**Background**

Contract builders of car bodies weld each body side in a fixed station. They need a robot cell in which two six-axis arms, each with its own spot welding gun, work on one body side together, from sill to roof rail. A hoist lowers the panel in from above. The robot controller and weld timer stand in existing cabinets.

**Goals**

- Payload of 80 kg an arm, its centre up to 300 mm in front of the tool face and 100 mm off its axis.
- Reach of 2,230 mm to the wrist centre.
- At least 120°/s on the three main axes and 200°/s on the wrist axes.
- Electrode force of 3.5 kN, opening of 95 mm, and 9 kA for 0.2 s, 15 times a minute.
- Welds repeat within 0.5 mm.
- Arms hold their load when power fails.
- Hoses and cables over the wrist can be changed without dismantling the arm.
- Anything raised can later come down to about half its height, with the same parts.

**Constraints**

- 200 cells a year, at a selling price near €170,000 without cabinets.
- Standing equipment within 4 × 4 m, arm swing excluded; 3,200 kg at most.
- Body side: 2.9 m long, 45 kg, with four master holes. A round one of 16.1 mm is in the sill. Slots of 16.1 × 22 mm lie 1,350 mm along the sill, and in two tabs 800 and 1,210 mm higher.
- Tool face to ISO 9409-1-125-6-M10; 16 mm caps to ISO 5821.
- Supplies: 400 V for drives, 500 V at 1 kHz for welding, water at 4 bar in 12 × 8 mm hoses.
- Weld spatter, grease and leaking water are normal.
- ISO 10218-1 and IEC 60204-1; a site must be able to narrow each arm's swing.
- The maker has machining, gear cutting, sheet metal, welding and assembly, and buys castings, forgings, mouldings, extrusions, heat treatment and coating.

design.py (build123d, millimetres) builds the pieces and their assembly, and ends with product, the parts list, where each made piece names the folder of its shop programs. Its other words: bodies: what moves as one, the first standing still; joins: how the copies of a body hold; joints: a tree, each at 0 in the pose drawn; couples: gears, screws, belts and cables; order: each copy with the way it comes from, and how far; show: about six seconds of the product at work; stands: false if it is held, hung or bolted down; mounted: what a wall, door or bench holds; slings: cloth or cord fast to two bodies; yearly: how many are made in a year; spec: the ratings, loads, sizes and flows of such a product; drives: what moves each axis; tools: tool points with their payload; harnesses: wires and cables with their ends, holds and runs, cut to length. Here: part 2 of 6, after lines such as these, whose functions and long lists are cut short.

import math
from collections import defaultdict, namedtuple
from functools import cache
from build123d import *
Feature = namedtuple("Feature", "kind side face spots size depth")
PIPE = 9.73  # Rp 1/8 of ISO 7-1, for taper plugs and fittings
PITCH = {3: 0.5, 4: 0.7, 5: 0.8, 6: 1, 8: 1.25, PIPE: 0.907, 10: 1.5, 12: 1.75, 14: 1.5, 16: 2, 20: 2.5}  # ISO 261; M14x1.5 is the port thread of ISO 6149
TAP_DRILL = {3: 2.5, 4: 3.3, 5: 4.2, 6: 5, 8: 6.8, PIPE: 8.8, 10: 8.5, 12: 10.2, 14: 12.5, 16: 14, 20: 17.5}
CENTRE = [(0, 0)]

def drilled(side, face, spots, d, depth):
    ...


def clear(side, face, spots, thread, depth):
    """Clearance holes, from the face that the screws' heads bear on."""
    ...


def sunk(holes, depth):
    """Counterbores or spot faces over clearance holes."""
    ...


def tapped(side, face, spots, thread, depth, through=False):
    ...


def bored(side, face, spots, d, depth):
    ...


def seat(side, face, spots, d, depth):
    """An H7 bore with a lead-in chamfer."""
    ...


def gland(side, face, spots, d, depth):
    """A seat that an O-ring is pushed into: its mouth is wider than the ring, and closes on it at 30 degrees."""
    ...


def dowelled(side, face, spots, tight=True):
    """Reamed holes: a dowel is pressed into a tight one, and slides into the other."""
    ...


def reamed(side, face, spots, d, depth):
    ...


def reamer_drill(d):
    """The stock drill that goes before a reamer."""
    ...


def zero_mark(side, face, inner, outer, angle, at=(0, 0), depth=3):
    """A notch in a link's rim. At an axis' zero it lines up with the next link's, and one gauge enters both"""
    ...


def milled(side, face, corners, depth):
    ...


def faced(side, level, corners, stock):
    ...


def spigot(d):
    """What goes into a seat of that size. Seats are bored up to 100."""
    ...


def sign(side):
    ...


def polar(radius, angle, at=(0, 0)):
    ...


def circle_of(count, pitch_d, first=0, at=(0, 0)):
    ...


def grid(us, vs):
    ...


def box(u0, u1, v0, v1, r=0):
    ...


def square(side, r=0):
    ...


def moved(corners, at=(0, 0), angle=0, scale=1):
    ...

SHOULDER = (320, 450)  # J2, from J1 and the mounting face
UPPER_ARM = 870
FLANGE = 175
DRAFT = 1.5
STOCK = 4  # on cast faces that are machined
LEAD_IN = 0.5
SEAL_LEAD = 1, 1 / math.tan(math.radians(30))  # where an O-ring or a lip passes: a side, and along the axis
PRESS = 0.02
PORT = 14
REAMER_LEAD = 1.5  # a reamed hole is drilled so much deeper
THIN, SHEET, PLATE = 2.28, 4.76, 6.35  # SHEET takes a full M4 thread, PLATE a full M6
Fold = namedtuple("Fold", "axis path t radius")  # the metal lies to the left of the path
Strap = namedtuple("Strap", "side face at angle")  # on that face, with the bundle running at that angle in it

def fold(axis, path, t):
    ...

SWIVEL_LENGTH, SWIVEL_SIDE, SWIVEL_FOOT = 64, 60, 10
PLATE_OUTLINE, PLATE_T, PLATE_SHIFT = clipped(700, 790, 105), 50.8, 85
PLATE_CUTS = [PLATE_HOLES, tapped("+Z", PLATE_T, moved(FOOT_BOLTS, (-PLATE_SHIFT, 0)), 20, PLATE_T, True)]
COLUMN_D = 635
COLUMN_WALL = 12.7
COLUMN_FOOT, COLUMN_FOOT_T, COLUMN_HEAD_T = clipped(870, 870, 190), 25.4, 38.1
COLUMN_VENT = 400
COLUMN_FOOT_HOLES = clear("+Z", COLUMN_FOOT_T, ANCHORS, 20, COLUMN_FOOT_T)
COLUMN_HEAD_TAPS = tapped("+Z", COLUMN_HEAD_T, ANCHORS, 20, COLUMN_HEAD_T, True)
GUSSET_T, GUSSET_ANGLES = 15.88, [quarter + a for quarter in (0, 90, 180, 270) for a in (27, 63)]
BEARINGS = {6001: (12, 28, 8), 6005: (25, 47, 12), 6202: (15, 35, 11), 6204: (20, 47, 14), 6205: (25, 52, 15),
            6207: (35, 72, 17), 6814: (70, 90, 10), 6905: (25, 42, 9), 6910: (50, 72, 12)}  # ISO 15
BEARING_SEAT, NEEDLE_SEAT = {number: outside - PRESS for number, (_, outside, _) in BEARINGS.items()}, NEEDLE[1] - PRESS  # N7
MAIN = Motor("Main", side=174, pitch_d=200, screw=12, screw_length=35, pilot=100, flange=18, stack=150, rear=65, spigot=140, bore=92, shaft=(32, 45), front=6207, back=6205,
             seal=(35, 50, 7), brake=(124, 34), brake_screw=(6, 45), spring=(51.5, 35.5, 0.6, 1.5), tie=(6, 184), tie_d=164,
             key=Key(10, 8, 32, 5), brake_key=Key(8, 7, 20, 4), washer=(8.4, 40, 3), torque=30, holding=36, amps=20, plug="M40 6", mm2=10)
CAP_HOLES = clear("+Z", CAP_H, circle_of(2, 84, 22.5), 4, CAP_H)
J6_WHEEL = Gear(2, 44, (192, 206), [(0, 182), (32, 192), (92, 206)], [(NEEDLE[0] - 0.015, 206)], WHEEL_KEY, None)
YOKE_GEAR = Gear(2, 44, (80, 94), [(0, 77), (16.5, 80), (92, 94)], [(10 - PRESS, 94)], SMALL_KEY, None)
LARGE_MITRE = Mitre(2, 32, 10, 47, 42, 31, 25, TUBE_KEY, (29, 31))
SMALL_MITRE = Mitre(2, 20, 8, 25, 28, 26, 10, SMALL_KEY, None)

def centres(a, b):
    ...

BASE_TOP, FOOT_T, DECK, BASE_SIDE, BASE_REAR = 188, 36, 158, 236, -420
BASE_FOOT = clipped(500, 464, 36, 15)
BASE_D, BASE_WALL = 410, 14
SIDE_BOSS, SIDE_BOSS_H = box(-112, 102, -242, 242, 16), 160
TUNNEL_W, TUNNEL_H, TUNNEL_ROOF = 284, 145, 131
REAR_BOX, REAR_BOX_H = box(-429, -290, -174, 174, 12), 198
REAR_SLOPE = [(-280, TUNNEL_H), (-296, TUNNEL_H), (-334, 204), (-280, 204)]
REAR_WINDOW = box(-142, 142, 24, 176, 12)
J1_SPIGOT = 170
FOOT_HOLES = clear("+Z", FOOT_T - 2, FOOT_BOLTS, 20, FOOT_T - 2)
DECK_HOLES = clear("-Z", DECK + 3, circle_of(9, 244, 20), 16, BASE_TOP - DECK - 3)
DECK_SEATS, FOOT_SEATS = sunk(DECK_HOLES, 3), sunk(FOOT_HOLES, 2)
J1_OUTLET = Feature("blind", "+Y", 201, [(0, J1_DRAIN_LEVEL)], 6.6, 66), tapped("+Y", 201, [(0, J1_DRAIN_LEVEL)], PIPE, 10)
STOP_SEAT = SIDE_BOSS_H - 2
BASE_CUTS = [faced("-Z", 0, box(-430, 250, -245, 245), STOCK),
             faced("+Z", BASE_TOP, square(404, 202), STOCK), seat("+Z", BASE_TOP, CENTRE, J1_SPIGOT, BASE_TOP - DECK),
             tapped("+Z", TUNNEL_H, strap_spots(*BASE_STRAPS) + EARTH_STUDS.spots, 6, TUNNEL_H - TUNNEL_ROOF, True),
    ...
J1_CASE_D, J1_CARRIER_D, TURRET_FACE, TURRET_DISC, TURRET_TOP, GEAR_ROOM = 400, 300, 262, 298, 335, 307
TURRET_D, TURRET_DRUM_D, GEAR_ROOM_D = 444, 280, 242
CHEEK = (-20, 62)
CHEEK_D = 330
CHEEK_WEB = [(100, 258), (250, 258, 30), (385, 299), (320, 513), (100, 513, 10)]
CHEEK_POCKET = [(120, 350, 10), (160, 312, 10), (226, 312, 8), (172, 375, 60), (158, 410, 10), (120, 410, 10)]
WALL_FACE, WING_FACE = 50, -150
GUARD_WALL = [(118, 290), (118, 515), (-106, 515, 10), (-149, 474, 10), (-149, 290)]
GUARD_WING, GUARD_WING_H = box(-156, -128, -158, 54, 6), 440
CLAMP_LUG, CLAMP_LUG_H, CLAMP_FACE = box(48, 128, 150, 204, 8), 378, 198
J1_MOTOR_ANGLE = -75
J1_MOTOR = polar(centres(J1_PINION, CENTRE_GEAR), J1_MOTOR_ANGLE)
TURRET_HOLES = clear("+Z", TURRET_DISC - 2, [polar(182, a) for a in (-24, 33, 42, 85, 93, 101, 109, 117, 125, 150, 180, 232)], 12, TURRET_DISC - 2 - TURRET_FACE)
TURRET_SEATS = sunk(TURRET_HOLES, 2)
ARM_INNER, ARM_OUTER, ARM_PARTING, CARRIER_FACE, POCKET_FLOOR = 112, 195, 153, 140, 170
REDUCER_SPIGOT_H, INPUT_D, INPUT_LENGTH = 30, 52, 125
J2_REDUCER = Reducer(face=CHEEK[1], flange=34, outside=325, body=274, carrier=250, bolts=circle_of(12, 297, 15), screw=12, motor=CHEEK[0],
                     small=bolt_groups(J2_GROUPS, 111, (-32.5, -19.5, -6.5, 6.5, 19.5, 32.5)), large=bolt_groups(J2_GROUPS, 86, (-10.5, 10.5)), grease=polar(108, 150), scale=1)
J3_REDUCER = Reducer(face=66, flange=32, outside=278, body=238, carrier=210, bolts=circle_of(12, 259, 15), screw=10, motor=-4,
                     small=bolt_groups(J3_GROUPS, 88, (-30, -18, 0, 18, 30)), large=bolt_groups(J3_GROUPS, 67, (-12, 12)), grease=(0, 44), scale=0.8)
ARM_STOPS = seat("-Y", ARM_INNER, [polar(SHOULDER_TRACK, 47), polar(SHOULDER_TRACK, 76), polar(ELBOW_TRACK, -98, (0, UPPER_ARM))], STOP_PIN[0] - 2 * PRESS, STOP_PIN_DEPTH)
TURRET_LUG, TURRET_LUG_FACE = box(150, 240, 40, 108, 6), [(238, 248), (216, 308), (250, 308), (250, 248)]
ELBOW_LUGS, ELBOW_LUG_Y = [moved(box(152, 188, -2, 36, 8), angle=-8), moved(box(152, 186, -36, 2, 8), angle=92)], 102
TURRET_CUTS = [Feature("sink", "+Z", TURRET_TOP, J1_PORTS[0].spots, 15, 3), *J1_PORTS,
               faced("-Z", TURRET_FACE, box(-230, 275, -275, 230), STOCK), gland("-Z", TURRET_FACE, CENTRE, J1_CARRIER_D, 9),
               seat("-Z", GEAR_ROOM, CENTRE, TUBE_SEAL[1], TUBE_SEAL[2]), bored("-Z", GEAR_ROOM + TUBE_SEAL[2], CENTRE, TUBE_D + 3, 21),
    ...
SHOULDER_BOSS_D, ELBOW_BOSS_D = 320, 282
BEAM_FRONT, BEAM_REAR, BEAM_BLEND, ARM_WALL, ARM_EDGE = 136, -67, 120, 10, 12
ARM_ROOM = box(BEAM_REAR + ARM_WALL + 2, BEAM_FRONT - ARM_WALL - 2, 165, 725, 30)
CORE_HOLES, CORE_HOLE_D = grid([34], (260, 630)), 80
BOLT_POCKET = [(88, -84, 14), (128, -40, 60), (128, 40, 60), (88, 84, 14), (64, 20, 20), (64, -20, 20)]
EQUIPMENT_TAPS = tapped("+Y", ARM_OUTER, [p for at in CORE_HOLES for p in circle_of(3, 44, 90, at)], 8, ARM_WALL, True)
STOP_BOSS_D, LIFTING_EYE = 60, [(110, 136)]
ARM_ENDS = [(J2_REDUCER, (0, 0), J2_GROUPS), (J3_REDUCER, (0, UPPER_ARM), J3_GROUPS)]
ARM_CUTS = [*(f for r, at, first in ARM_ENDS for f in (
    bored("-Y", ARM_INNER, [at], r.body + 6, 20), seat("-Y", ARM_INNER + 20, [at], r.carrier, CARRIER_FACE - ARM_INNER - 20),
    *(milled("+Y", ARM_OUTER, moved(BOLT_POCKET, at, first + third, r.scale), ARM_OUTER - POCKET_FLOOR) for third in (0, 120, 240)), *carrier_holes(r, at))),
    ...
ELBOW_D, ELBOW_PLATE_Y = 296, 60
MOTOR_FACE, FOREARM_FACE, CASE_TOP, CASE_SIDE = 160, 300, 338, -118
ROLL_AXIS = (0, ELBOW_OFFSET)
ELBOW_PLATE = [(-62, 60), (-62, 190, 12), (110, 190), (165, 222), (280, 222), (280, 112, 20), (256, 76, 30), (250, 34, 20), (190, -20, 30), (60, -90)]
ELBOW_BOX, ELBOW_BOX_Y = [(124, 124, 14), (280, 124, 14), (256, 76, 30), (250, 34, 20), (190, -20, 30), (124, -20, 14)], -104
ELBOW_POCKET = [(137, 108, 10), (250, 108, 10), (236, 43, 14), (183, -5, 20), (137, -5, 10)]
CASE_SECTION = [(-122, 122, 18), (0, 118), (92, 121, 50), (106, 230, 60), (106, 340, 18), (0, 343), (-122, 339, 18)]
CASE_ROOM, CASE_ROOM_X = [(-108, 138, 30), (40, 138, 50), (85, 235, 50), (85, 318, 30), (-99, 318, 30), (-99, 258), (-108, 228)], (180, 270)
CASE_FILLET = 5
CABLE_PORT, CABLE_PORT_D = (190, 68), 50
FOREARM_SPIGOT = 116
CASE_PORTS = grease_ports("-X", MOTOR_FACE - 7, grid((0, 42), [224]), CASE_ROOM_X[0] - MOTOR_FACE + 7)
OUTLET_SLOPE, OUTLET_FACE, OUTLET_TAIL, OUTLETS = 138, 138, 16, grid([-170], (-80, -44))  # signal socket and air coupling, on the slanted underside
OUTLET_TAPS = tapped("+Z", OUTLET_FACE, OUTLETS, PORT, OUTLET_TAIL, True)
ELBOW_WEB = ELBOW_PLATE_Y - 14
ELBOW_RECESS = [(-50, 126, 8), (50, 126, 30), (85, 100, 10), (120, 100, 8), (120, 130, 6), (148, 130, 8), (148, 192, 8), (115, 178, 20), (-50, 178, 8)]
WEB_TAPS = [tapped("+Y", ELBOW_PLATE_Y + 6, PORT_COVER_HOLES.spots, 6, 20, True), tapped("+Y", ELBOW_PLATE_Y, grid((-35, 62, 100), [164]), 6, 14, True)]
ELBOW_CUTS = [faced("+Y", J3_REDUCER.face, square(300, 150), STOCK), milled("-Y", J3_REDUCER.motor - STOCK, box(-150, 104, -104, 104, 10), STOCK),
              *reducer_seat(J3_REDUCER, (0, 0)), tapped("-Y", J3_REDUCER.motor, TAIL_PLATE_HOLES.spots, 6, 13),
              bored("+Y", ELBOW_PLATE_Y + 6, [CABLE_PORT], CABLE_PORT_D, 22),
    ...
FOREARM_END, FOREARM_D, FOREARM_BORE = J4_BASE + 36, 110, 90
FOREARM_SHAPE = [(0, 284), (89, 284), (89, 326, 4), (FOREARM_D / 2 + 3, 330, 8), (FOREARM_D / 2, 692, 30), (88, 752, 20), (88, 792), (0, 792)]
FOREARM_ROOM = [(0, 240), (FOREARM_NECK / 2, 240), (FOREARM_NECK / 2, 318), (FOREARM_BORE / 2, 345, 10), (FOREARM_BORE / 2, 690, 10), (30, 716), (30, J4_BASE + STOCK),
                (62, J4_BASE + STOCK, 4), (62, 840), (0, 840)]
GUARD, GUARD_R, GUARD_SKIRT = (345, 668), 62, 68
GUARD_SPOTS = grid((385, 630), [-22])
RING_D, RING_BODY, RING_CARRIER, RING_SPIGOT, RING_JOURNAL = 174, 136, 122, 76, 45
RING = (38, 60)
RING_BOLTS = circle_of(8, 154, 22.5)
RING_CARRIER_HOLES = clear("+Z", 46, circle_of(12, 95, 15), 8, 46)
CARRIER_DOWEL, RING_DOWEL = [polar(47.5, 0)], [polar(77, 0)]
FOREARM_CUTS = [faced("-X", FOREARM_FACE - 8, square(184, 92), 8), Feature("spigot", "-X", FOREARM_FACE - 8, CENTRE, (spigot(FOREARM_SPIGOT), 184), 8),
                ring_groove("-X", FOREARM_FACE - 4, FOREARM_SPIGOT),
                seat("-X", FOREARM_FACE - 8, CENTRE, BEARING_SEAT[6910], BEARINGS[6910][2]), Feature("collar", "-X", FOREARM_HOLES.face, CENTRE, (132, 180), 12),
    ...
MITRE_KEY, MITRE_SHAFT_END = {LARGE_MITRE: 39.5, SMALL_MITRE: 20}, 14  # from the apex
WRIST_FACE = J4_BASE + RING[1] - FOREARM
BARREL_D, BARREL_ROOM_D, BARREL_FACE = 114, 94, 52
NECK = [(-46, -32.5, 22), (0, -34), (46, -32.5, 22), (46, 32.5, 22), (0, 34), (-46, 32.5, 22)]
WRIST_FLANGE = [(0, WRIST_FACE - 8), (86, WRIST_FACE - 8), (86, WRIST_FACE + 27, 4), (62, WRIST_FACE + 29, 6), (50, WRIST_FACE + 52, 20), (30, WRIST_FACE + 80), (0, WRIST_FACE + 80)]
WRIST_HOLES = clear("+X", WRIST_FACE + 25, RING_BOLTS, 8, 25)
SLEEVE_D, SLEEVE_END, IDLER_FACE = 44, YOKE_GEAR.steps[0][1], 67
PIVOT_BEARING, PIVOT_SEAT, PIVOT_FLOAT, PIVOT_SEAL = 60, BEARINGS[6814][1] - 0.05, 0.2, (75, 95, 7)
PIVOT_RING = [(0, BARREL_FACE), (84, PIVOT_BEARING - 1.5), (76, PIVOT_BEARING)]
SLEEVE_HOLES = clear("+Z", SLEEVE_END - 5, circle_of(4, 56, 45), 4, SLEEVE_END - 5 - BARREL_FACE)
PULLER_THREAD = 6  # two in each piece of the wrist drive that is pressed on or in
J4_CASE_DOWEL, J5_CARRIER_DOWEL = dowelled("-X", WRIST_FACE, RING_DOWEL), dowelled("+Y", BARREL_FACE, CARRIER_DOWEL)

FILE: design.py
# Inlet and outlet of the J4 room, in the neck, and the outlet of the barrel, which is filled through the J5 cover
WRIST_PORTS = [*(tapped(side, sign(side) * 34, [(-110, 0)], PIPE, 16, True) for side in ("+Z", "-Z")), tapped("-Z", -BARREL_D / 2, CENTRE, PIPE, 11, True)]
CROSS_KEYS = [MITRE_KEY[SMALL_MITRE], sum(YOKE_GEAR.teeth) / 2]


def puller_threads(gear, pitch_d):
    return tapped("+Z", gear.teeth[1], circle_of(2, pitch_d, 90), PULLER_THREAD, gear.teeth[1] - gear.teeth[0], True)


# The four screws of a sleeve come out through the holes in its gear.
YOKE_GEAR_CUTS = [puller_threads(YOKE_GEAR, 36), drilled("+Z", YOKE_GEAR.teeth[1], SLEEVE_HOLES.spots, 10, YOKE_GEAR.teeth[1] - YOKE_GEAR.teeth[0])]
J6_WHEEL_CUTS = [puller_threads(J6_WHEEL, 52)]
WRIST_CUTS = [faced("-X", WRIST_FACE, square(176, 88), 8), seat("-X", WRIST_FACE, CENTRE, RING_BODY, 7), drilled("-X", WRIST_FACE, RING_BOLTS, WRIST_HOLES.size, 30),
              Feature("collar", "-X", WRIST_HOLES.face, CENTRE, (138, 176), 6), seat("+X", BARREL_D / 2, CENTRE, BEARING_SEAT[6005], BARREL_D / 2 + LARGE_MITRE.back + BEARINGS[6005][2]),
              faced("+Y", BARREL_FACE, square(116, 58), STOCK), seat("+Y", BARREL_FACE, CENTRE, RING_SPIGOT, 18), tapped("+Y", BARREL_FACE, RING_CARRIER_HOLES.spots, 8, 16),
              faced("-Y", -BARREL_FACE, square(80, 40), STOCK), seat("-Y", -BARREL_FACE, CENTRE, SLEEVE_D, 18), tapped("-Y", -BARREL_FACE, SLEEVE_HOLES.spots, 4, 11.5),
              J4_CASE_DOWEL, J5_CARRIER_DOWEL, zero_mark("-X", WRIST_FACE, 78, 92, 90), zero_mark("+Y", 46, 84, 104, 180)]
IDLER = (centres(YOKE_GEAR, YOKE_GEAR), 0)
COVER_FACE, COVER_GASKET, COVER_GAP = -98, 1, 0.8
YOKE_GAP, YOKE_FACE, YOKE_BACK, YOKE_NOSE = 56, BARREL_FACE + RING[0], COVER_FACE + COVER_GAP, 142
J6_BASE, J6_D, J6_BODY, J6_CARRIER, J6_RING, J6_LENGTH = 116, 140, 100, 92, (26, 44), 46
J6_OUTPUT, J6_OUTPUT_LEVEL, IDLER_BOSS_D = 108, 31, 84
YOKE_RING = [(-87, -87, 87), (30, -87, 87), (150, -44), (150, 44), (30, 87, 87), (-87, 87, 87)]
YOKE_CHEEK = box(-62, 150, -62, 62, 62)
YOKE_BLOCK = [(60, -29, 12), (92, -29), (112, -50), (150, -50), (150, 50), (112, 50), (92, 29), (60, 29, 12), (59, 0)]
YOKE_ROOM = [(0, 80), (16, 80, 4), (18, J6_BASE + 3), (J6_BODY / 2 - STOCK, J6_BASE + 3, 3), (J6_BODY / 2 - STOCK, 160), (0, 160)]
YOKE_PLAN = [(-95, COVER_FACE - 5), (148, COVER_FACE - 5), (148, 72, 6), (104, 96, 20), (-95, 96)]
GEAR_POCKET, GEAR_POCKET_FLOOR = box(-49, IDLER[0] + 49, -49, 49, 49), -SLEEVE_END - 1
GEAR_COVER, GEAR_COVER_T = box(-61, 142, -61, 61, 58), 9.53
GEAR_COVER_HOLES = clear("-Y", COVER_FACE - GEAR_COVER_T, [(-55, 0), *grid((0, IDLER[0]), (-55, 55))], 5, GEAR_COVER_T)
J6_HOLES = clear("+Z", J6_RING[1] - 6, circle_of(12, 126, 15), 5, J6_RING[1] - 6 - J6_RING[0])
J5_CASE_DOWEL, J6_CASE_DOWEL = dowelled("+Y", YOKE_FACE, RING_DOWEL), dowelled("+X", YOKE_NOSE, [polar(63, 0)])
YOKE_PORTS = [tapped(side, sign(side) * 29, [(81, 8)], PIPE, 11, True) for side in ("+Z", "-Z")]  # inlet and outlet of the J6 room
GEAR_COVER_PORTS = tapped("-Y", GEAR_COVER_HOLES.face, grid([IDLER[0] / 2], (-38, 38)), PIPE, GEAR_COVER_T, True)
PIVOT_SEAL_FLOOR = GEAR_POCKET_FLOOR + PIVOT_SEAL[2]
YOKE_CUTS = [faced("+Y", YOKE_FACE, box(-90, 110, -90, 90), 7), seat("+Y", YOKE_FACE, CENTRE, RING_BODY, YOKE_FACE - BARREL_FACE + 1), tapped("+Y", YOKE_FACE, RING_BOLTS, 8, 16),
             faced("-Y", YOKE_BACK, box(-65, 150, -65, 65), 8), milled("-Y", YOKE_BACK, GEAR_POCKET, GEAR_POCKET_FLOOR - YOKE_BACK),
             seat("-Y", GEAR_POCKET_FLOOR, CENTRE, *PIVOT_SEAL[1:]), seat("-Y", PIVOT_SEAL_FLOOR, CENTRE, PIVOT_SEAT, PIVOT_FLOAT - PIVOT_BEARING - PIVOT_SEAL_FLOOR),
             bored("-Y", PIVOT_FLOAT - PIVOT_BEARING, CENTRE, PIVOT_RING[1][0] + 1, 5), bored("-Y", GEAR_POCKET_FLOOR, [IDLER], 69, -GEAR_POCKET_FLOOR - IDLER_FACE),
             seat("-Y", -IDLER_FACE, [IDLER], SLEEVE_D, IDLER_FACE + 24), tapped("-Y", -IDLER_FACE, moved(SLEEVE_HOLES.spots, IDLER), 4, 12.5),
             tapped("-Y", YOKE_BACK, GEAR_COVER_HOLES.spots, 5, 12),
             faced("+X", YOKE_NOSE, box(-95, 85, -75, 75), 7), gland("+X", YOKE_NOSE, CENTRE, J6_BODY, YOKE_NOSE - J6_BASE + 0.5),
             bored("+X", J6_BASE - 0.5, CENTRE, 46, 24), tapped("+X", YOKE_NOSE, J6_HOLES.spots, 5, 15),
             J5_CASE_DOWEL, J6_CASE_DOWEL, zero_mark("+Y", YOKE_FACE, 78, 94, 180), zero_mark("+X", YOKE_NOSE, 63, 77, 90)]
J5_COVER = [(RING_BODY / 2 + SEAL_LEAD[0], 0), (RING_D / 2 - 1, 0), (RING_D / 2 - 1, 21), (RING_D / 2 - 2, 22), (0, 22), (0, 14), (RING_BODY / 2, 14), (RING_BODY / 2, SEAL_LEAD[1])]
J5_COVER_HOLES, J5_COVER_PORT = clear("+Z", 14, RING_BOLTS, 8, 14), tapped("+Z", 22, CENTRE, PIPE, 8, True)
J5_COVER_CUTS = [sunk(J5_COVER_HOLES, 8)._replace(size=14), J5_COVER_HOLES, J5_COVER_PORT]
TOOL_FLANGE_T = FLANGE - J6_BASE - J6_LENGTH
TOOL_D, TOOL_PILOT, TOOL_BOLTS, TOOL_DOWEL = 160, 80, circle_of(6, 125, 30), [polar(62.5, 0)]  # ISO 9409-1-125-6-M10: 160 h8, 80 H7, 10 H7
TOOL_FLANGE_HOLES = clear("+Z", -6.5, circle_of(12, 96, 15), 6, TOOL_FLANGE_T - 6.5)
J6_CARRIER_DOWEL = dowelled("+Z", J6_LENGTH, [polar(48, 180)])
TOOL_FLANGE_CUTS = [sunk(TOOL_FLANGE_HOLES, 6.5), TOOL_FLANGE_HOLES, tapped("+Z", 0, TOOL_BOLTS, 10, TOOL_FLANGE_T, True), seat("+Z", 0, TOOL_DOWEL, 10, 10),
                    dowelled("+Z", 0, J6_CARRIER_DOWEL.spots, False)._replace(depth=TOOL_FLANGE_T + 1), zero_mark("+Z", 0, 73, 86, 0)]
HOSE_RAIL_Y, HOSE_RAIL_FOOT = -100, -46
HOSE_RAIL_FOLD = fold("Z", [(-92, HOSE_RAIL_FOOT), (-140, HOSE_RAIL_FOOT), (-170, HOSE_RAIL_Y + PLATE), (-310, HOSE_RAIL_Y + PLATE)], PLATE)
HOSE_RAIL_HOLES = clear("-Y", HOSE_RAIL_FOOT - PLATE, grid((-120, -102), [0]), 6, PLATE)
RAIL_STRAP = Strap("-Y", HOSE_RAIL_Y, (-268, 0), 0)
# A bridge on two posts keeps the slack of the dress pack from hooking behind the yoke's holder.
GUIDE_AT, GUIDE_GAP, GUIDE_REACH = 112, SWIVEL_SIDE + 1, 100
GUIDE_POSTS = grid([GUIDE_AT], (-72, 72))
HOSE_PLATE = [(72, -66, 8), (GUIDE_AT, -GUIDE_REACH, 14), (140, -60, 8), (140, 60, 8), (GUIDE_AT, GUIDE_REACH, 14), (72, 66, 8)]
HOSE_PLATE_HOLES = clear("-Y", GEAR_COVER_HOLES.face - PLATE, GEAR_COVER_HOLES.spots[3:], 5, PLATE)
HOSE_STRAP = Strap("-Y", HOSE_PLATE_HOLES.face, (115, 0), 0)
GUIDE_TAPS, GUIDE_ROOF = tapped("-Y", HOSE_PLATE_HOLES.face, GUIDE_POSTS, 6, PLATE, True), HOSE_PLATE_HOLES.face - GUIDE_GAP
GUIDE_FOLD = fold("Z", moved([(32, -12), (16, 0), (-16, 0), (-32, -12)], (GUIDE_AT, GUIDE_ROOF)), THIN)
GUIDE_HOLES = clear("-Y", GUIDE_ROOF - THIN, GUIDE_POSTS, 6, THIN)
WRIST_CUTS.append(tapped("-Y", HOSE_RAIL_FOOT, HOSE_RAIL_HOLES.spots, 6, 13))

# ---------------------------------------------------------------- Guns: the weld spot is the origin, the rod runs along x, the fixed arm lies below
INSULATOR_T, DRUM_D, DRUM_END, DRUM_BORE = 6, 150, 135, 100
GUN_SPIGOT_H = 6  # flange, insulator, spacer and mount centre one another, and a dowel clocks each joint
INSULATOR = [(0, -GUN_SPIGOT_H), (spigot(TOOL_PILOT), 0), (DRUM_D, INSULATOR_T), (spigot(DRUM_BORE), INSULATOR_T + GUN_SPIGOT_H)]
DRUM_DOWEL = dowelled("+Z", DRUM_END, TOOL_DOWEL)
INSULATOR_CUTS = [clear("+Z", INSULATOR_T, TOOL_BOLTS, 10, INSULATOR_T), drilled("+Z", INSULATOR_T, TOOL_DOWEL, 10.2, INSULATOR_T)]
MOUNT, MOUNT_FOOT, MOUNT_H = box(-75, 75, -80, 80, 12), 20, 50
GUN_W, GUN_PLATE_T = 100, 12.7
# The disc, a bush round each screw and a ceramic dowel keep the weld current out of the robot's bearings
BUSH, BUSH_COLLAR, BUSH_HOLE, BUSH_SEAT = (10.2, 12), (21, 2), 12.5, DRUM_END + 9
WASHER = (10.5, 20, 2)  # ISO 7089
SPRING_WASHERS = {8: (8.4, 18, 2), 10: (10.5, 23, 2.5)}  # DIN 6796, pressed flat: they spread the force over the copper, and keep it up as the joint warms and cools
MOUNT_HOLES = clear("+Z", BUSH_SEAT + BUSH_COLLAR[1] + WASHER[2], TOOL_BOLTS, 10, WASHER[2])
MOUNT_SCREWS, MOUNT_LEVEL = (-66, 0, 66), DRUM_END + 37
MOUNT_STEPS = [milled("+Z", DRUM_END + MOUNT_H, box(s * GUN_W / 2, s * 90, -100, 100, 10), MOUNT_H - MOUNT_FOOT) for s in (1, -1)]
MOUNT_CUTS = [Feature("sink", "+Z", DRUM_END + MOUNT_H, TOOL_BOLTS, 24, DRUM_END + MOUNT_H - BUSH_SEAT), drilled("+Z", BUSH_SEAT, TOOL_BOLTS, BUSH_HOLE, BUSH_SEAT - DRUM_END),
              *(tapped(side, sign(side) * GUN_W / 2, grid(MOUNT_SCREWS, [MOUNT_LEVEL]), 10, 20) for side in ("+X", "-X")), dowelled("-Z", DRUM_END, TOOL_DOWEL, False)]
DRUM_FLAT, HOSE_ARM_LEVELS = 73, {"floor": 65, "column": 95}
HOSE_ARM_HOLES = clear("+Y", DRUM_FLAT + PLATE, grid((-13, 13), [0]), 6, PLATE)
HOSE_ARM_STRAP = Strap("-Z", 33, (0, 215), 90)
HOSE_ARM_FOLD = fold("X", [(262, HOSE_ARM_STRAP.face + PLATE), (DRUM_FLAT, HOSE_ARM_STRAP.face + PLATE), (DRUM_FLAT, -16)], PLATE)
DRUM_CUTS = [drilled("+Z", DRUM_END, TOOL_BOLTS, BUSH_HOLE, 66), drilled("-Z", INSULATOR_T, TOOL_BOLTS, BUSH_HOLE, 66), Feature("ream", "-Z", INSULATOR_T, TOOL_DOWEL, 10 + PRESS, 8.5), DRUM_DOWEL,
             faced("+Y", DRUM_FLAT, box(-20, 20, 0, 140), 3), tapped("+Y", DRUM_FLAT, [p for level in HOSE_ARM_LEVELS.values() for p in moved(HOSE_ARM_HOLES.spots, (0, level))], 6, 13)]
TIP_GAP, TIP_LIFT, GUN_OPENING, GUN_FORCE = 12, 0.2, 95, 4000
ELECTRODE_CAP = (16, 20, 12, 9.5)  # ISO 5821 F1-16-20: diameter, length, socket, its depth
TAPER, CAP_SEAT, TAPER_GAP = 0.1, 8, 1  # cap and shank sit on 1:10 tapers, which the weld force drives tight
ROD_D, ROD_END, ACTUATOR_FRONT = 44, -212, -312
# The moving holder bears on the rod's shoulder. A pilot centres it, a dowel clocks it, and a cross screw draws the pilot against its bore
ROD_PILOT, ROD_DOWEL = (16, 22), dowelled("+X", ROD_END, [(15, 0)])
HOLDER = (ROD_END, -135, 50.8)  # from, to, square
HOLDER_SCREW = clear("+Z", HOLDER[2] / 2, [(ROD_END + ROD_PILOT[1] / 2, 0)], 8, HOLDER[2] / 2 - 4)
ROD_TAP = tapped("+Z", ROD_PILOT[0] / 2, HOLDER_SCREW.spots, 8, ROD_PILOT[0], True)
POST, POST_W = (26, 44.45, -245, 16), 38.1  # the fixed holder: its face, depth, from, to
SHANK_D, SHANK_TAIL, SHANK_SOCKET, WATER_WAY = 19.05, 14, (14, 12.5), 7
# Water comes in behind the tube's seat, runs through the tube to the cap, and returns round it to the floor of the shank's socket
SOCKET_DEPTH, RETURN_DEPTH, FEED_DEPTH = 25, 20, 36
COOLING_TUBE, TUBE_SEAT, TUBE_GAP = (5, 0.5), 6, 2.5
ARM_NOSE = -125  # the fixed holder lies on a face 120 high, which three screws keep shut under the peak weld force
GUN_ARM = [(-355, POST[2], 6), (POST[0], POST[2]), (POST[0], ARM_NOSE), (-12, ARM_NOSE, 12), (-50, -160, 60), (-355, -160, 6)]
GUN_ARM_T, GUN_ARM_TOP, HOSE_TIE = 38, -160, -40
GUN_ARM_BOLTS = grid((-338, -258), (-178, -228))
POST_HOLES = clear("+X", POST[0] + POST[1], grid([0], (-229, -185, -141)), 12, POST[1])
POST_DOWELS = dowelled("+X", POST[0], grid([0], (-207, -163)))
CLAMP_BAR, CLAMP_BAR_T = box(-18, 18, POST[2], ARM_NOSE, 4), 7.94  # spreads the screws' force over the copper
CLAMP_BAR_HOLES = clear("+X", POST_HOLES.face + CLAMP_BAR_T, POST_HOLES.spots, 12, CLAMP_BAR_T)
SHUNT_BED, SHUNT_BED_TOP = box(-386, -150, -28, 28, 4), -134  # keeps the shunt from the arm, which is the other pole
SHUNT_BED_HOLES = clear("+Z", GUN_ARM_TOP + 12, grid((-300, -170), [0]), 6, 12)
SHUNT_BED_CUTS = [sunk(SHUNT_BED_HOLES, SHUNT_BED_TOP - SHUNT_BED_HOLES.face), SHUNT_BED_HOLES]
# The link lies under the arm and the transformer's water-cooled terminal. All three are silvered, and each joint has two screws at 20 kN
LINK_W, LINK_T, LINK_FACE = 50.8, 15.875, POST[2]
LINK = box(-388, -274, -LINK_W / 2, LINK_W / 2)
LINK_HOLES = clear("-Z", LINK_FACE - LINK_T, grid([-373], (-13, 13)) + grid((-316, -290), [0]), 10, LINK_T)
# Two pull dowels through each side plate locate each of actuator, arm and mount. They are tight in the plate
GUN_DOWEL, GUN_DOWEL_LENGTHS, GUN_DOWEL_DEPTH = 8, {"Gun dowel": 24, "Arm dowel": 55}, 13  # ISO 8735
GUN_ARM_DOWELS, MOUNT_DOWELS = grid((-338, -258), [-203]), (-50, 50)


def dowel_seats(side, face, spots, depth=GUN_DOWEL_DEPTH):
    return reamed(side, face, spots, GUN_DOWEL + PRESS, depth)


MOUNT_CUTS += [dowel_seats(side, sign(side) * GUN_W / 2, grid(MOUNT_DOWELS, [MOUNT_LEVEL])) for side in ("+X", "-X")]
GUN_ARM_CUTS = [tapped("+Y", GUN_ARM_T / 2, GUN_ARM_BOLTS, 12, GUN_ARM_T, True), tapped("+X", POST[0], POST_HOLES.spots, 12, 30.5), tapped("-Z", LINK_FACE, LINK_HOLES.spots[2:], 10, 20),
                POST_DOWELS, dowel_seats("+Y", GUN_ARM_T / 2, GUN_ARM_DOWELS, GUN_ARM_T + 1), tapped("+Z", GUN_ARM_TOP, SHUNT_BED_HOLES.spots, 6, 14.5),
                *(milled(side, sign(side) * GUN_ARM_T / 2, box(-215, -20, -226, -182, 12), 8) for side in ("+Y", "-Y")),
                drilled("+Y", GUN_ARM_T / 2, [(HOSE_TIE, -220)], 10, GUN_ARM_T)]
PACKER, PACKER_T = box(-352, -244, -243, -164, 8), (GUN_W - GUN_ARM_T) / 2
PACKER_HOLES = clear("+Y", PACKER_T, GUN_ARM_BOLTS, 12, PACKER_T)
PACKER_DOWELS = drilled("+Y", PACKER_T, GUN_ARM_DOWELS, GUN_DOWEL + 0.2, PACKER_T)
TRANSFORMER = (-655, -390, -265, -135)
TRANSFORMER_BOLTS = grid((-480, -410), (-165, -235))
SHUNT_STUD, SHUNT_PAD, SHUNT_ROWS = TRANSFORMER[1] - 14, TRANSFORMER[3] + 3, (-13, 13)
PRIMARY_SOCKET, SENSOR_SOCKET, COOLER_PORT = (-590, GUN_W / 2 + 18, -172), (-638, GUN_W / 2 + 10, -172), (-525, GUN_W / 2, -225)
HOLDER_STUD, SHUNT_W, SHUNT_T = HOLDER[0] + 14, 50, 15  # 150 loose foils of 0.1, pressed solid at the ends; the bend rolls along as the rod moves
SHUNT_FOLD = Fold("Y", [(SHUNT_STUD - 15, SHUNT_PAD), (-115, SHUNT_PAD), (-115, -HOLDER[2] / 2), (HOLDER[0], -HOLDER[2] / 2)], SHUNT_T, 38)
SHUNT_HOLES = [clear("+Z", SHUNT_PAD + SHUNT_T, grid([SHUNT_STUD], SHUNT_ROWS), 10, SHUNT_T), clear("-Z", -HOLDER[2] / 2 - SHUNT_T, grid([HOLDER_STUD], SHUNT_ROWS), 10, SHUNT_T)]
Electrode = namedtuple("Electrode", "name side face width length")  # the holder's face and width; length: from there to the cap
MOVING = Electrode("Long", "+X", HOLDER[1], HOLDER[2], -HOLDER[1] - TIP_GAP - ELECTRODE_CAP[1])
FIXED = Electrode("Short", "-X", POST[0], POST_W, POST[0] - ELECTRODE_CAP[1])


def water_ports(e):
    """Feed and return of a holder."""
    feed, back = ([(e.face - sign(e.side) * depth, 0)] for depth in (FEED_DEPTH, RETURN_DEPTH))
    inlet = tapped("+X", POST[0] + POST[1], CENTRE, PIPE, 9) if e is FIXED else tapped("-Y", -e.width / 2, feed, PIPE, e.width / 2 + 2)
    return inlet, tapped("+Y", e.width / 2, back, PIPE, e.width / 2 - 3.5, True)


def water_ways(e):
    return [Feature("socket", e.side, e.face, CENTRE, SHANK_SOCKET, SOCKET_DEPTH), *water_ports(e),
            drilled(e.side, e.face - sign(e.side) * SOCKET_DEPTH, CENTRE, COOLING_TUBE[0] + 0.1, FEED_DEPTH - SOCKET_DEPTH - 1)]


HOLDER_CUTS = [reamed("-X", HOLDER[0], CENTRE, ROD_PILOT[0], ROD_PILOT[1] + 1), dowelled("-X", HOLDER[0], ROD_DOWEL.spots, False), HOLDER_SCREW,
               tapped("-Z", -HOLDER[2] / 2, SHUNT_HOLES[1].spots, 10, 15.5), *water_ways(MOVING)]
POST_CUTS = [POST_HOLES, dowelled("-X", POST[0], POST_DOWELS.spots, False), *water_ways(FIXED)]
Gun = namedtuple("Gun", "name place plate actuator_bolts mount_bolts windows strap sockets actuator_dowels mount_dowels")
INLINE = Gun("Inline", Plane((495, 0, 440), x_dir=(0, 0, 1), z_dir=(1, 0, 0)).location,
             [(-400, 45, 8), (-454, 45, 8), (-463, -50), (-500, -150, 30), (-520, -300, 30), (-520, -336, 8), (-360, -336, 8), (-330, -255, 30), (-225, -245, 10), (-218, -186, 10), (-392, -6, 30)],
             grid((-442, -412), (-30, 30)), [(-440 + u, MOUNT_LEVEL - 495) for u in MOUNT_SCREWS], [(-385, -105)],
             Strap("+Y", GUN_W / 2 + GUN_PLATE_T, (-376, -260), 10), [(-585, 30, -76), (-645, 30, -72)],
             grid([-427], (-32, 32)), [(-440 + u, MOUNT_LEVEL - 495) for u in MOUNT_DOWELS])
FOLDED = Gun("Folded", Pos(850, 0, 20),
             [(-691, 60, 8), (-650, 60, 20), (-600, -15, 20), (-320, -15, 10), (-240, -170, 20), (-240, -245, 10), (-500, -255, 20), (-512, -170, 30), (-560, -132, 30), (-691, -100, 8)],
             grid((-540, -470, -400, -340), [-32]), [(MOUNT_LEVEL - 850, -20 + u) for u in MOUNT_SCREWS], [(-440, -95), (-360, -105)],
             Strap("+Y", GUN_W / 2 + GUN_PLATE_T, (-565, -85), 110), [(-450, 20, 200), (-385, 20, 200)],
             grid((-495, -365), [-32]), [(MOUNT_LEVEL - 850, -20 + u) for u in MOUNT_DOWELS])
GUNS = {"floor": INLINE, "column": FOLDED}
BELT_FACE, GUN_MOTOR_Z, FOLDED_END, INLINE_END = -510, 125, -365, -664
BELT_CASE = box(-575, BELT_FACE, -50, 228, 10)
GUN_MOTOR_HOLES = clear("+X", BELT_FACE + 10, moved(grid((-44, 44), (-44, 44)), (0, GUN_MOTOR_Z)), 6, 10)
INLINE_TAPS = tapped("-X", INLINE_END, [(u, -v) for u, v in CAP_HOLES.spots], 4, 10)
FOLDED_TAPS = tapped("+X", BELT_FACE, GUN_MOTOR_HOLES.spots, 6, 13)
GUN_MOTOR_TAPS = tapped("+X", FOLDED_END, moved(CAP_HOLES.spots, (0, GUN_MOTOR_Z)), 4, 10)


def gun_plate_holes(gun):
    outer = GUN_W / 2 + GUN_PLATE_T
    return [clear("+Y", outer, spots, thread, GUN_PLATE_T) for spots, thread in ((gun.actuator_bolts + TRANSFORMER_BOLTS, 8), (gun.mount_bolts, 10), (GUN_ARM_BOLTS, 12))]


def gun_plate_dowels(gun):
    return reamed("+Y", GUN_W / 2 + GUN_PLATE_T, gun.actuator_dowels + gun.mount_dowels + GUN_ARM_DOWELS, GUN_DOWEL - PRESS, GUN_PLATE_T + 1)


# ---------------------------------------------------------------- Panel frame and body side, in the cell's frame
PROFILE, PROFILE_VOID, SLOT_PITCH = 60, 36, 30
SLOT = [(-3, 0), (-3, 2), (-6, 2), (-6, 5), (-3, 9), (3, 9), (6, 5), (6, 2), (3, 2), (3, 0)]
FRONT_RAIL, FRONT_START, STUB_START = -1970, -520, -980
REAR_RAIL = -2490  # with its posts
PROFILES = {"Frame rail": 2200, "Frame tie": 460, "Frame bar": 400, "Frame leg": 230, "Frame post": 1360, "Frame mast": 1570, "Frame arm": 170}
FRAME_LEGS, FRONT_FEET, REAR_FEET = (-400, 680, 1640), (-350, 660, 1420), (-440, 520)
SILL, TAIL = 2 * PROFILE + PROFILES["Frame leg"], PROFILE + PROFILES["Frame bar"]
PANEL_INSIDE = REAR_RAIL + PROFILE / 2 + PROFILES["Frame arm"]
PANEL_HEIGHTS = (320, 620, 950, 1120, 1260, 1480, 1640)
PANEL_ROWS = {-960: (-2060, -2020, -2020, -2080, -2200, -2260, -2280), -860: (-1985, -1935, -1925, -1975, -2140, -2240, -2275),
              -500: (-1930, -1875, -1868, -1890, -2040, -2180, -2260), 0: (-1935, -1900, -1900, -1930, -2010, -2140, -2230),
              600: (-1935, -1915, -1920, -1945, -1995, -2130, -2230), 1300: (-1935, -1915, -1930, -1975, -2050, -2195, -2300),
              2000: (-1945, -1935, -1960, -2010, -2080, -2220, -2320)}
PANEL_OUTLINE = [(-955, TAIL, 20), (-600, TAIL), (-560, 860, 230), (-40, 860, 260), (20, SILL), (1950, SILL, 30), (1950, 1070, 60), (1400, 1630, 700),
                 (100, 1625, 900), (-640, 1215, 200), (-955, 1150, 60)]
DOOR_OPENINGS = [[(110, 490, 60), (385, 490, 60), (370, 1535, 70), (90, 1525, 200), (-330, 1215, 40), (-250, 1010, 150), (60, 900, 200)],
                 [(540, 490, 90), (1790, 490, 90), (1790, 1060, 120), (1370, 1558, 300), (520, 1555, 70)]]
FUEL_DOOR, LAMP_RECESS = box(-720, -570, 950, 1070, 30), box(-2260, -2060, 900, 1080, 40)
TAIL_PANEL = [(-2060, TAIL), (-2040, 1060), (-2190, 1140, 40), (-2290, 1055, 40), (-2330, 905, 20), (-2290, 800, 10), (-2165, 790), (-2150, TAIL)]
TAIL_HOLES = drilled("-Y", -960, grid([-2075], (575, 715, 855, 885)), 12, 25)  # for the bumper's clips
WELD_FLANGES, WELD_FLANGE_T = {"floor": moved(box(-45, 10, -90, 70, 10), angle=-16), "column": box(-200, 80, -10, 75, 10)}, 2  # about the weld spots
PANEL_TABS = [(-660, 1150, -1990), (380, 1560, -2220)]  # where it lies on the frame's two arms
# Four pins locate the body side by its master holes: a round one in the sill, and slots along y in the sill and the two tabs.
# A toggle clamp on each arm, behind the panel, holds the tab down with 2 kN
SILL_START, SILL_PINS, TAB_PIN = -490, (200, 1550), PANEL_INSIDE - 15
LOCATORS = [(FRONT_RAIL, y, SILL) for y in SILL_PINS] + [(TAB_PIN, y, z) for y, z, _ in PANEL_TABS]
LOCATOR, LOCATOR_STEM, MASTER_HOLE, MASTER_SLOT = (16, 20), (10, 11), 16.1, 22
TOGGLE_AT, TOGGLE_PIVOT, TOGGLE_REACH, TAB_T = PANEL_INSIDE - 86, 48, 42, 25


def locator_holes(side, levels):
    """Through one wall of a profile, between its slots."""
    return reamed(side, sign(side) * PROFILE / 2, grid([0], levels), LOCATOR_STEM[0] - PRESS, (PROFILE - PROFILE_VOID) / 2 + 1)


SILL_HOLES = locator_holes("-Y", [y - SILL_START for y in SILL_PINS])
TAB_HOLE = locator_holes("+Y", [TAB_PIN - REAR_RAIL - PROFILE / 2])


# ================================================================ Modelling helpers
AXES = {"X": Vector(1, 0, 0), "Y": Vector(0, 1, 0), "Z": Vector(0, 0, 1)}
CUT, KEEP = Mode.SUBTRACT, Mode.INTERSECT


def way(side):
    return AXES[side[1]] * sign(side)


def plane(axis, level):
    return {"X": Plane.YZ.offset(level), "Y": Plane.XZ.offset(-level), "Z": Plane.XY.offset(level)}[axis]


def spot_at(side, level, spot):
    return plane(side[-1], level).from_local_coords((*spot, 0))


def rounded(corners, closed=True):
    """Each corner (u, v, radius) as its point, or as start, middle and end of its arc."""
    points, out = [Vector(*c[:2]) for c in corners], []
    for k, (corner, p) in enumerate(zip(corners, points)):
        if len(corner) < 3 or not corner[2] or not closed and k in (0, len(points) - 1):
            out.append([p])
            continue
        a, b = (points[k - 1] - p).normalized(), (points[(k + 1) % len(points)] - p).normalized()
        half, r = math.radians(a.get_angle(b)) / 2, corner[2]
        out.append([p + a * (r / math.tan(half)), p + (a + b).normalized() * (r / math.sin(half) - r), p + b * (r / math.tan(half))])
    return out


def outline(corners):
    """A sketch from its corners (u, v) or (u, v, radius)."""
    turn = sum(a[0] * b[1] - b[0] * a[1] for a, b in zip(corners, corners[1:] + corners[:1]))
    spans = rounded(corners if turn > 0 else corners[::-1])
    edges = []
    for span, following in zip(spans, spans[1:] + spans[:1]):
        if len(span) == 3:
            edges.append(Edge.make_three_point_arc(*span))
        if (span[-1] - following[0]).length > 1e-6:
            edges.append(Edge.make_line(span[-1], following[0]))
    return Face(Wire(edges))


def disc(d, at=(0, 0)):
    with BuildSketch() as sketch:
        with Locations(at):
            Circle(d / 2)
    return sketch.sketch


def pad(shape, axis, start, end, mode=Mode.ADD):
    """Extrudes a sketch, or an outline given by its corners, between two levels."""
    sketch = outline(shape) if isinstance(shape, list) else shape
    extrude(plane(axis, min(start, end)) * sketch, abs(end - start), dir=AXES[axis], mode=mode)


def drafted(shape, axis, parting, *ends, edge=0, draft=DRAFT):
    """A body that tapers from the parting to one end, or to one on each side, with a radius on the edges there."""
    sketch, halves = outline(shape) if isinstance(shape, list) else shape, []
    for end in ends:
        with BuildPart() as half:
            extrude(sketch, abs(end - parting), dir=(0, 0, 1), taper=draft)
            if edge:
                fillet(half.faces().sort_by(Axis.Z)[-1].edges(), edge)
            if (end > parting) == (axis == "Y"):
                mirror(about=Plane.XY, mode=Mode.REPLACE)
        halves.append(plane(axis, parting) * half.part)
    return halves[0] + halves[1] if len(halves) > 1 else halves[0]


def turned(profile, axis="Z", mode=Mode.ADD):
    """Revolves corners (radius, level) about an axis through the origin."""
    across = AXES["Y" if axis == "X" else "X"]
    revolve(Plane((0, 0, 0), x_dir=across, z_dir=across.cross(AXES[axis])) * outline(profile), Axis((0, 0, 0), AXES[axis]), mode=mode)


def stepped(steps, bores=(), edge=LEAD_IN, sharp=math.inf, flat=None):
    """The half section of a stepped piece, its corners chamfered up to the radius sharp, but not at the level flat.
    steps: (0, start), then diameter and end of each step; bores likewise."""
    start, end = steps[0][1], steps[-1][1]
    side = lambda rows: [(d / 2, z) for (_, z0), (d, z1) in zip(rows, rows[1:]) for z in (z0, z1)]
    points = [Vector(p) for p in side(steps) + side([(0, start), *(bores or [(0, end)])])[::-1]]
    out = []
    for before, p, after in zip(points[-1:] + points, points, points[1:] + points[:1]):
        convex = (p - before).cross(after - p).Z > 0 and min((p - before).length, (after - p).length) > 2 * edge
        out += [p + (q - p).normalized() * edge for q in (before, after)] if edge and convex and 3.5 < p.X < sharp and p.Y != flat else [p]
    return [(p.X, p.Y) for p in out]


def led_in(profile, d, end):
    """The half section with a seal's lead-in in place of the chamfer at the upper end of that diameter."""
    k = max(k for k, (r, z) in enumerate(profile) if r == d / 2)
    return profile[:k] + [(d / 2, end - SEAL_LEAD[1]), (d / 2 - SEAL_LEAD[0], end)] + profile[k + 2:]

@cache
def cutter(kind, d, depth):
    """What a round feature takes away, from z = 0 downward."""
    if kind in ("spigot", "collar", "groove"):
        profile = box(d[0] / 2, d[1] / 2, -depth, 0)
    elif kind == "tap":
        core, floor = TAP_DRILL[d] / 2, depth + 2 * PITCH[d]
        profile = [(0, 0), (d / 2, 0), (d / 2, -depth), (core, -depth), (core, -floor), (0, -floor - core * math.tan(math.radians(20)))]
    elif kind == "ream":
        core, floor = reamer_drill(d) / 2, depth + REAMER_LEAD
        profile = [(0, 0), (d / 2, 0), (d / 2, -depth), (core, -depth), (core, -floor), (0, -floor - core * math.tan(math.radians(20)))]
    elif kind == "socket":
        profile = [(0, 0), (d[0] / 2, 0), (d[1] / 2, (d[1] - d[0]) / TAPER), (d[1] / 2, -depth), (0, -depth)]
    elif kind in ("seat", "gland"):
        wide, deep = SEAL_LEAD if kind == "gland" else (LEAD_IN, LEAD_IN)
        profile = [(0, 0), (d / 2 + wide, 0), (d / 2, -deep), (d / 2, -depth), (0, -depth)]
    else:
        profile = box(0, d / 2, -depth, 0)
    with BuildPart() as tool:
        turned(profile)
    return tool.part


def machine(*features):
    holes = []
    for f in features:
        if f.kind in ("face", "pocket"):
            pad(f.size, f.side[1], f.face, f.face - sign(f.side) * f.depth, CUT)
        else:
            holes += [Plane(spot_at(f.side, f.face, spot), z_dir=way(f.side)) * cutter(f.kind, f.size, f.depth) for spot in f.spots]
    if holes:
        add(holes, mode=CUT)


def folded(sheet, start, end):
    """A bent sheet, between two levels along its bends."""
    points, t, inner = [Vector(p) for p in sheet.path], sheet.t, sheet.radius
    lefts = [(b - a).normalized().rotate(Axis.Z, 90) for a, b in zip(points, points[1:])]
    near, far = [], []
    for p, a, b in zip(points, lefts[:1] + lefts, lefts + lefts[-1:]):
        turn, q = a.cross(b).Z, p + (a + b) * (t / (1 + a.dot(b)))
        radii = (0, 0) if abs(turn) < 1e-6 else (inner + t, inner) if turn > 0 else (inner, inner + t)
        near.append((p.X, p.Y, radii[0]))
        far.append((q.X, q.Y, radii[1]))
    pad(near + far[::-1], sheet.axis, start, end)


def flat_plate(corners, holes, *more):
    """A plate as thick as its screw holes are deep."""
    with BuildPart() as plate:
        pad(corners, holes.side[1], holes.face, holes.face - sign(holes.side) * holes.depth)
        machine(holes, *more)
    return plate.part


def round_piece(profile, *features, axis="Z"):
    with BuildPart() as piece:
        turned(profile, axis)
        machine(*features)
    return piece.part


# ================================================================ Base plate and column
def make_base_plate():
    with BuildPart() as plate:
        pad(PLATE_OUTLINE, "Z", 0, PLATE_T)
        machine(*PLATE_CUTS)
    return plate.part


def make_column_tube(length):
    return round_piece(box(COLUMN_D / 2 - COLUMN_WALL, COLUMN_D / 2, 0, length))


def make_column_foot():
    return flat_plate(COLUMN_FOOT, COLUMN_FOOT_HOLES, drilled("+Z", COLUMN_FOOT_T, CENTRE, COLUMN_VENT, COLUMN_FOOT_T))


def make_column_head():
    return flat_plate(PLATE_OUTLINE, COLUMN_HEAD_TAPS, drilled("+Z", COLUMN_HEAD_T, CENTRE, COLUMN_VENT, COLUMN_HEAD_T))


def make_gusset(corners):
    with BuildPart() as gusset:
        pad(corners, "Y", -GUSSET_T / 2, GUSSET_T / 2)
    return gusset.part


# ================================================================ Castings
@cache
def base_body():
    with BuildPart() as body:
        add(drafted(REAR_BOX, "Z", -STOCK, REAR_BOX_H, edge=5))
        pad(REAR_SLOPE, "Y", -BASE_SIDE, BASE_SIDE, CUT)
        split(bisect_by=plane("X", BASE_REAR))
        add(drafted(BASE_FOOT, "Z", -STOCK, FOOT_T, edge=5))
        add(drafted(disc(BASE_D), "Z", -STOCK, BASE_TOP + STOCK))
        add(drafted(SIDE_BOSS, "Z", -STOCK, SIDE_BOSS_H, edge=8))
        add(drafted(box(-330, -100, -TUNNEL_W / 2, TUNNEL_W / 2, 16), "Z", -STOCK, TUNNEL_H, edge=8))
    return body.part


@cache
def base_room():
    inside = TUNNEL_W / 2 - BASE_WALL
    with BuildPart() as room:
        add(drafted(disc(BASE_D - 2 * BASE_WALL), "Z", -STOCK, DECK, edge=10))
        add(drafted(box(-96, 86, -226, 226, 16), "Z", -STOCK, STOP_SEAT - 28, edge=8))
        add(drafted(box(-380, -100, -inside, inside, 16), "Z", -STOCK, TUNNEL_ROOF, edge=8))
        add(drafted(box(-402, -306, -146, 146, 16), "Z", -STOCK, TUNNEL_ROOF - 2, edge=8))
        pad(REAR_WINDOW, "X", BASE_REAR - 12, -336)
        pad(disc(J1_SPIGOT - 2 * STOCK), "Z", DECK - 1, BASE_TOP + STOCK)
    return room.part


def make_base():
    with BuildPart() as base:
        add(base_body())
        add(base_room(), mode=CUT)
        machine(*BASE_CUTS, DECK_SEATS, DECK_HOLES, FOOT_SEATS, FOOT_HOLES)
        machine(*J1_OUTLET)
    return base.part


@cache
def turret_cheek():
    with BuildSketch() as side:
        add(outline(CHEEK_WEB))
        add(disc(CHEEK_D + 6, SHOULDER))
        fillet(side.vertices().sort_by_distance((165, 513, 0))[0], 20)
    with BuildPart() as cheek:
        pad(side.sketch, "Y", CHEEK[0] + 4, CHEEK[1] - 4)
        fillet(cheek.faces().sort_by(Axis.Y)[0].edges(), 8)
        add(drafted(CHEEK_POCKET, "Y", CHEEK[0], CHEEK[1] - 34, edge=6), mode=CUT)
        add(drafted(disc(CHEEK_D, SHOULDER), "Y", CHEEK[1] - 4, CHEEK[1] + STOCK))
        add(drafted(disc(300, SHOULDER), "Y", CHEEK[0] + 4, CHEEK[0] - STOCK))
    return cheek.part


@cache
def turret_lug():
    with BuildPart() as lug:
        add(drafted(TURRET_LUG, "Z", TURRET_FACE - STOCK, TURRET_DISC - 2))
        pad(TURRET_LUG_FACE, "Y", 0, ARM_INNER, CUT)
    return lug.part


@cache
def turret_body():
    parting = TURRET_FACE - STOCK
    with BuildPart() as body:
        pad([(35, 290), (60, 290), (WALL_FACE + 5, 515), (40, 515)], "X", -150, 120)
        pad(GUARD_WALL, "Y", 30, 65, KEEP)
        add(drafted(disc(TURRET_D), "Z", parting, TURRET_DISC, edge=8))
        add(drafted(disc(TURRET_DRUM_D), "Z", parting, TURRET_TOP - 1, edge=10))
        add(drafted(moved(square(184, 20), J1_MOTOR, J1_MOTOR_ANGLE), "Z", parting, TURRET_TOP + STOCK))
        add(drafted(GUARD_WING, "Z", parting, GUARD_WING_H, draft=1))
        add(drafted(CLAMP_LUG, "Z", parting, CLAMP_LUG_H, edge=5))
        add(turret_cheek())
        add(turret_lug())
    return body.part


@cache
def turret_room():
    with BuildPart() as room:
        add(drafted(disc(GEAR_ROOM_D), "Z", TURRET_FACE - STOCK, GEAR_ROOM, edge=3))
        pad(disc(J2_REDUCER.body - 2 * STOCK, SHOULDER), "Y", CHEEK[1] - REDUCER_SPIGOT_H + STOCK, CHEEK[1] + STOCK)
        pad(disc(MAIN.pilot - 2 * STOCK, SHOULDER), "Y", CHEEK[0] - STOCK, CHEEK[1])
    return room.part


def make_turret():
    with BuildPart() as turret:
        add(turret_body())
        add(turret_room(), mode=CUT)
        machine(*TURRET_CUTS, TURRET_SEATS, TURRET_HOLES)
    return turret.part


@cache
def upper_arm_body():
    with BuildSketch() as side:
        add(outline(box(BEAM_REAR, BEAM_FRONT, 0, UPPER_ARM)))
        add(disc(SHOULDER_BOSS_D).rotate(Axis.Z, 90))
        add(disc(ELBOW_BOSS_D).rotate(Axis.Z, -90).moved(Pos(0, UPPER_ARM)))
        fillet([v for v in side.vertices() if 1 < v.Y < UPPER_ARM - 1], BEAM_BLEND)
    with BuildPart() as body:
        add(drafted(side.sketch, "Y", ARM_PARTING, ARM_OUTER, ARM_INNER, edge=ARM_EDGE, draft=3))
        add(drafted(disc(STOP_BOSS_D, ARM_STOPS.spots[0]), "Y", ARM_PARTING, ARM_OUTER - 4, ARM_INNER, edge=5, draft=3))
        for r, at, first in ARM_ENDS:
            add(drafted(disc(r.carrier - 2 * STOCK, at), "Y", ARM_INNER, CARRIER_FACE - STOCK, edge=4, draft=3), mode=CUT)
            with BuildSketch(mode=Mode.PRIVATE) as pocket:
                offset(outline(moved(BOLT_POCKET, scale=r.scale)), -3)
            for third in (0, 120, 240):
                add(drafted(Pos(*at) * Rot(0, 0, first + third) * pocket.sketch, "Y", ARM_OUTER, POCKET_FLOOR + 3, draft=3), mode=CUT)
    return body.part


@cache
def upper_arm_room():
    with BuildPart() as room:
        add(drafted(ARM_ROOM, "Y", ARM_PARTING, ARM_OUTER - ARM_WALL, ARM_INNER + ARM_WALL, edge=6, draft=3))
        for at, toward in zip(ARM_STOPS.spots[1:], (-90, 135)):
            pad(moved(box(-STOP_BOSS_D / 2, 90, -STOP_BOSS_D / 2, STOP_BOSS_D / 2, STOP_BOSS_D / 2), at, toward), "Y", ARM_INNER, ARM_OUTER, CUT)
        for at in CORE_HOLES:
            add(drafted(disc(CORE_HOLE_D, at), "Y", ARM_PARTING, ARM_INNER - 40, draft=3))
    return room.part


def make_upper_arm():
    with BuildPart() as arm:
        add(upper_arm_body())
        add(upper_arm_room(), mode=CUT)
        machine(*ARM_CUTS, EQUIPMENT_TAPS)
    return arm.part


@cache
def elbow_body():
    with BuildPart() as body:
        pad(CASE_SECTION, "X", MOTOR_FACE - 10, FOREARM_FACE + 10)
        add(drafted(box(MOTOR_FACE - 7, FOREARM_FACE + 6, 100, 360), "Y", 0, 125, -125), mode=KEEP)
        add(drafted(ELBOW_PLATE, "Y", 0, ELBOW_PLATE_Y, edge=8))
        add(drafted(disc(ELBOW_D), "Y", 0, J3_REDUCER.face + STOCK))
        add(drafted(box(-122, 96, -92, 92, 24), "Y", 0, J3_REDUCER.motor - STOCK))
        add(drafted(ELBOW_BOX, "Y", 0, ELBOW_BOX_Y, edge=4))
        add(drafted(disc(96, CABLE_PORT), "Y", ELBOW_PLATE_Y - 10, ELBOW_PLATE_Y + 6, edge=4))
        add([drafted(lug, "Y", 0, ELBOW_LUG_Y, edge=4) for lug in ELBOW_LUGS])
        add(drafted(disc(J3_REDUCER.body - 2 * STOCK), "Y", J3_REDUCER.face + STOCK, J3_REDUCER.face - REDUCER_SPIGOT_H + 2, edge=4, draft=3), mode=CUT)
    return body.part


def elbow_pockets():
    return [drafted(corners, "Y", start, ELBOW_WEB, edge=4) for corners, start in ((ELBOW_POCKET, ELBOW_BOX_Y), (ELBOW_RECESS, 0))]


@cache
def elbow_room():
    with BuildPart() as room:
        pad(CASE_ROOM, "X", *CASE_ROOM_X)
        fillet(room.faces().filter_by(Axis.X).edges(), CASE_FILLET)
        pad(disc(FOREARM_SPIGOT - 2 * STOCK, ROLL_AXIS), "X", CASE_ROOM_X[1], FOREARM_FACE + 10)
    return room.part


def make_elbow_housing():
    with BuildPart() as housing:
        add(elbow_body())
        add(elbow_room(), mode=CUT)
        add(elbow_pockets(), mode=CUT)
        machine(*ELBOW_CUTS, *CASE_PORTS, *WEB_TAPS)
        add([place * cutter("drill", PORT, OUTLET_TAPS.depth) for place in outlet_places()], mode=CUT)
    return housing.part


def outlet_places():
    return [Rot(0, OUTLET_SLOPE, 0) * Pos(*at, OUTLET_FACE) for at in OUTLETS]


@cache
def forearm_body():
    with BuildPart() as body:
        turned(FOREARM_SHAPE, "X")
        add(drafted(box(FOREARM_FACE - 14, FOREARM_END + 6, -100, 100), "Y", 0, 100, -100), mode=KEEP)
        for at in GUARD_SPOTS:
            add(drafted(disc(28, at), "Y", 0, GUARD_R + 3, -GUARD_R - 3))
    return body.part


def make_forearm():
    with BuildPart() as forearm:
        add(forearm_body())
        turned(FOREARM_ROOM, "X", CUT)
        machine(*FOREARM_CUTS)
    return forearm.part


@cache
def wrist_body():
    with BuildPart() as body:
        turned(WRIST_FLANGE, "X")
        add(drafted(box(WRIST_FACE - 6, 0, -100, 100), "Y", 0, 100, -100), mode=KEEP)
        pad(NECK, "X", WRIST_FACE + 20, -20)
        add(drafted(disc(BARREL_D), "Y", 0, BARREL_FACE + STOCK))
        add(drafted(disc(BARREL_D), "Y", 0, 4 - BARREL_FACE, edge=6))
        add(drafted(disc(76), "Y", 0, -BARREL_FACE - STOCK))
    return body.part


@cache
def wrist_room():
    with BuildPart() as room:
        turned([(0, -36), (BARREL_ROOM_D / 2, -36, 5), (BARREL_ROOM_D / 2, 26, 5), (35, 36), (35, 100), (0, 100)], "Y")
        turned([(0, WRIST_FACE - 50), (34, WRIST_FACE - 50), (34, WRIST_FACE + 40, 10), (19, WRIST_FACE + 75, 10), (19, -30), (0, -30)], "X")
    return room.part


def make_wrist_body():
    with BuildPart() as body:
        add(wrist_body())
        add(wrist_room(), mode=CUT)
        machine(*WRIST_CUTS, *WRIST_PORTS)
    return body.part


@cache
def idler_boss():
    """It closes the bore for the idler's sleeve toward the fork."""
    with BuildPart() as boss:
        pad(disc(IDLER_BOSS_D, IDLER), "Y", -70, -40)
        add(drafted(box(30, 145, -80, -51), "Z", 0, 50, -50), mode=KEEP)
    return boss.part


@cache
def yoke_body():
    with BuildPart() as body:
        pad(YOKE_RING, "Y", YOKE_GAP - 6, 100)
        pad(YOKE_CHEEK, "Y", COVER_FACE - 12, 6 - YOKE_GAP)
        pad([(-YOKE_GAP, 0), (-YOKE_GAP - 2.5, -95), (YOKE_GAP + 2.5, -95), (YOKE_GAP, 0), (YOKE_GAP + 2.5, 95), (-YOKE_GAP - 2.5, 95)], "X", -100, 160, CUT)
        pad(YOKE_BLOCK, "Y", -70, 70)
        add(idler_boss())
        turned([(0, 96), (34, 96), (J6_D / 2 + 1, 112, 6), (J6_D / 2 + 1, 150), (0, 150)], "X")
        add(drafted(YOKE_PLAN, "Z", 0, 95, -95), mode=KEEP)
    return body.part


def make_yoke():
    with BuildPart() as yoke:
        add(yoke_body())
        machine(*YOKE_CUTS, *YOKE_PORTS)
    return yoke.part
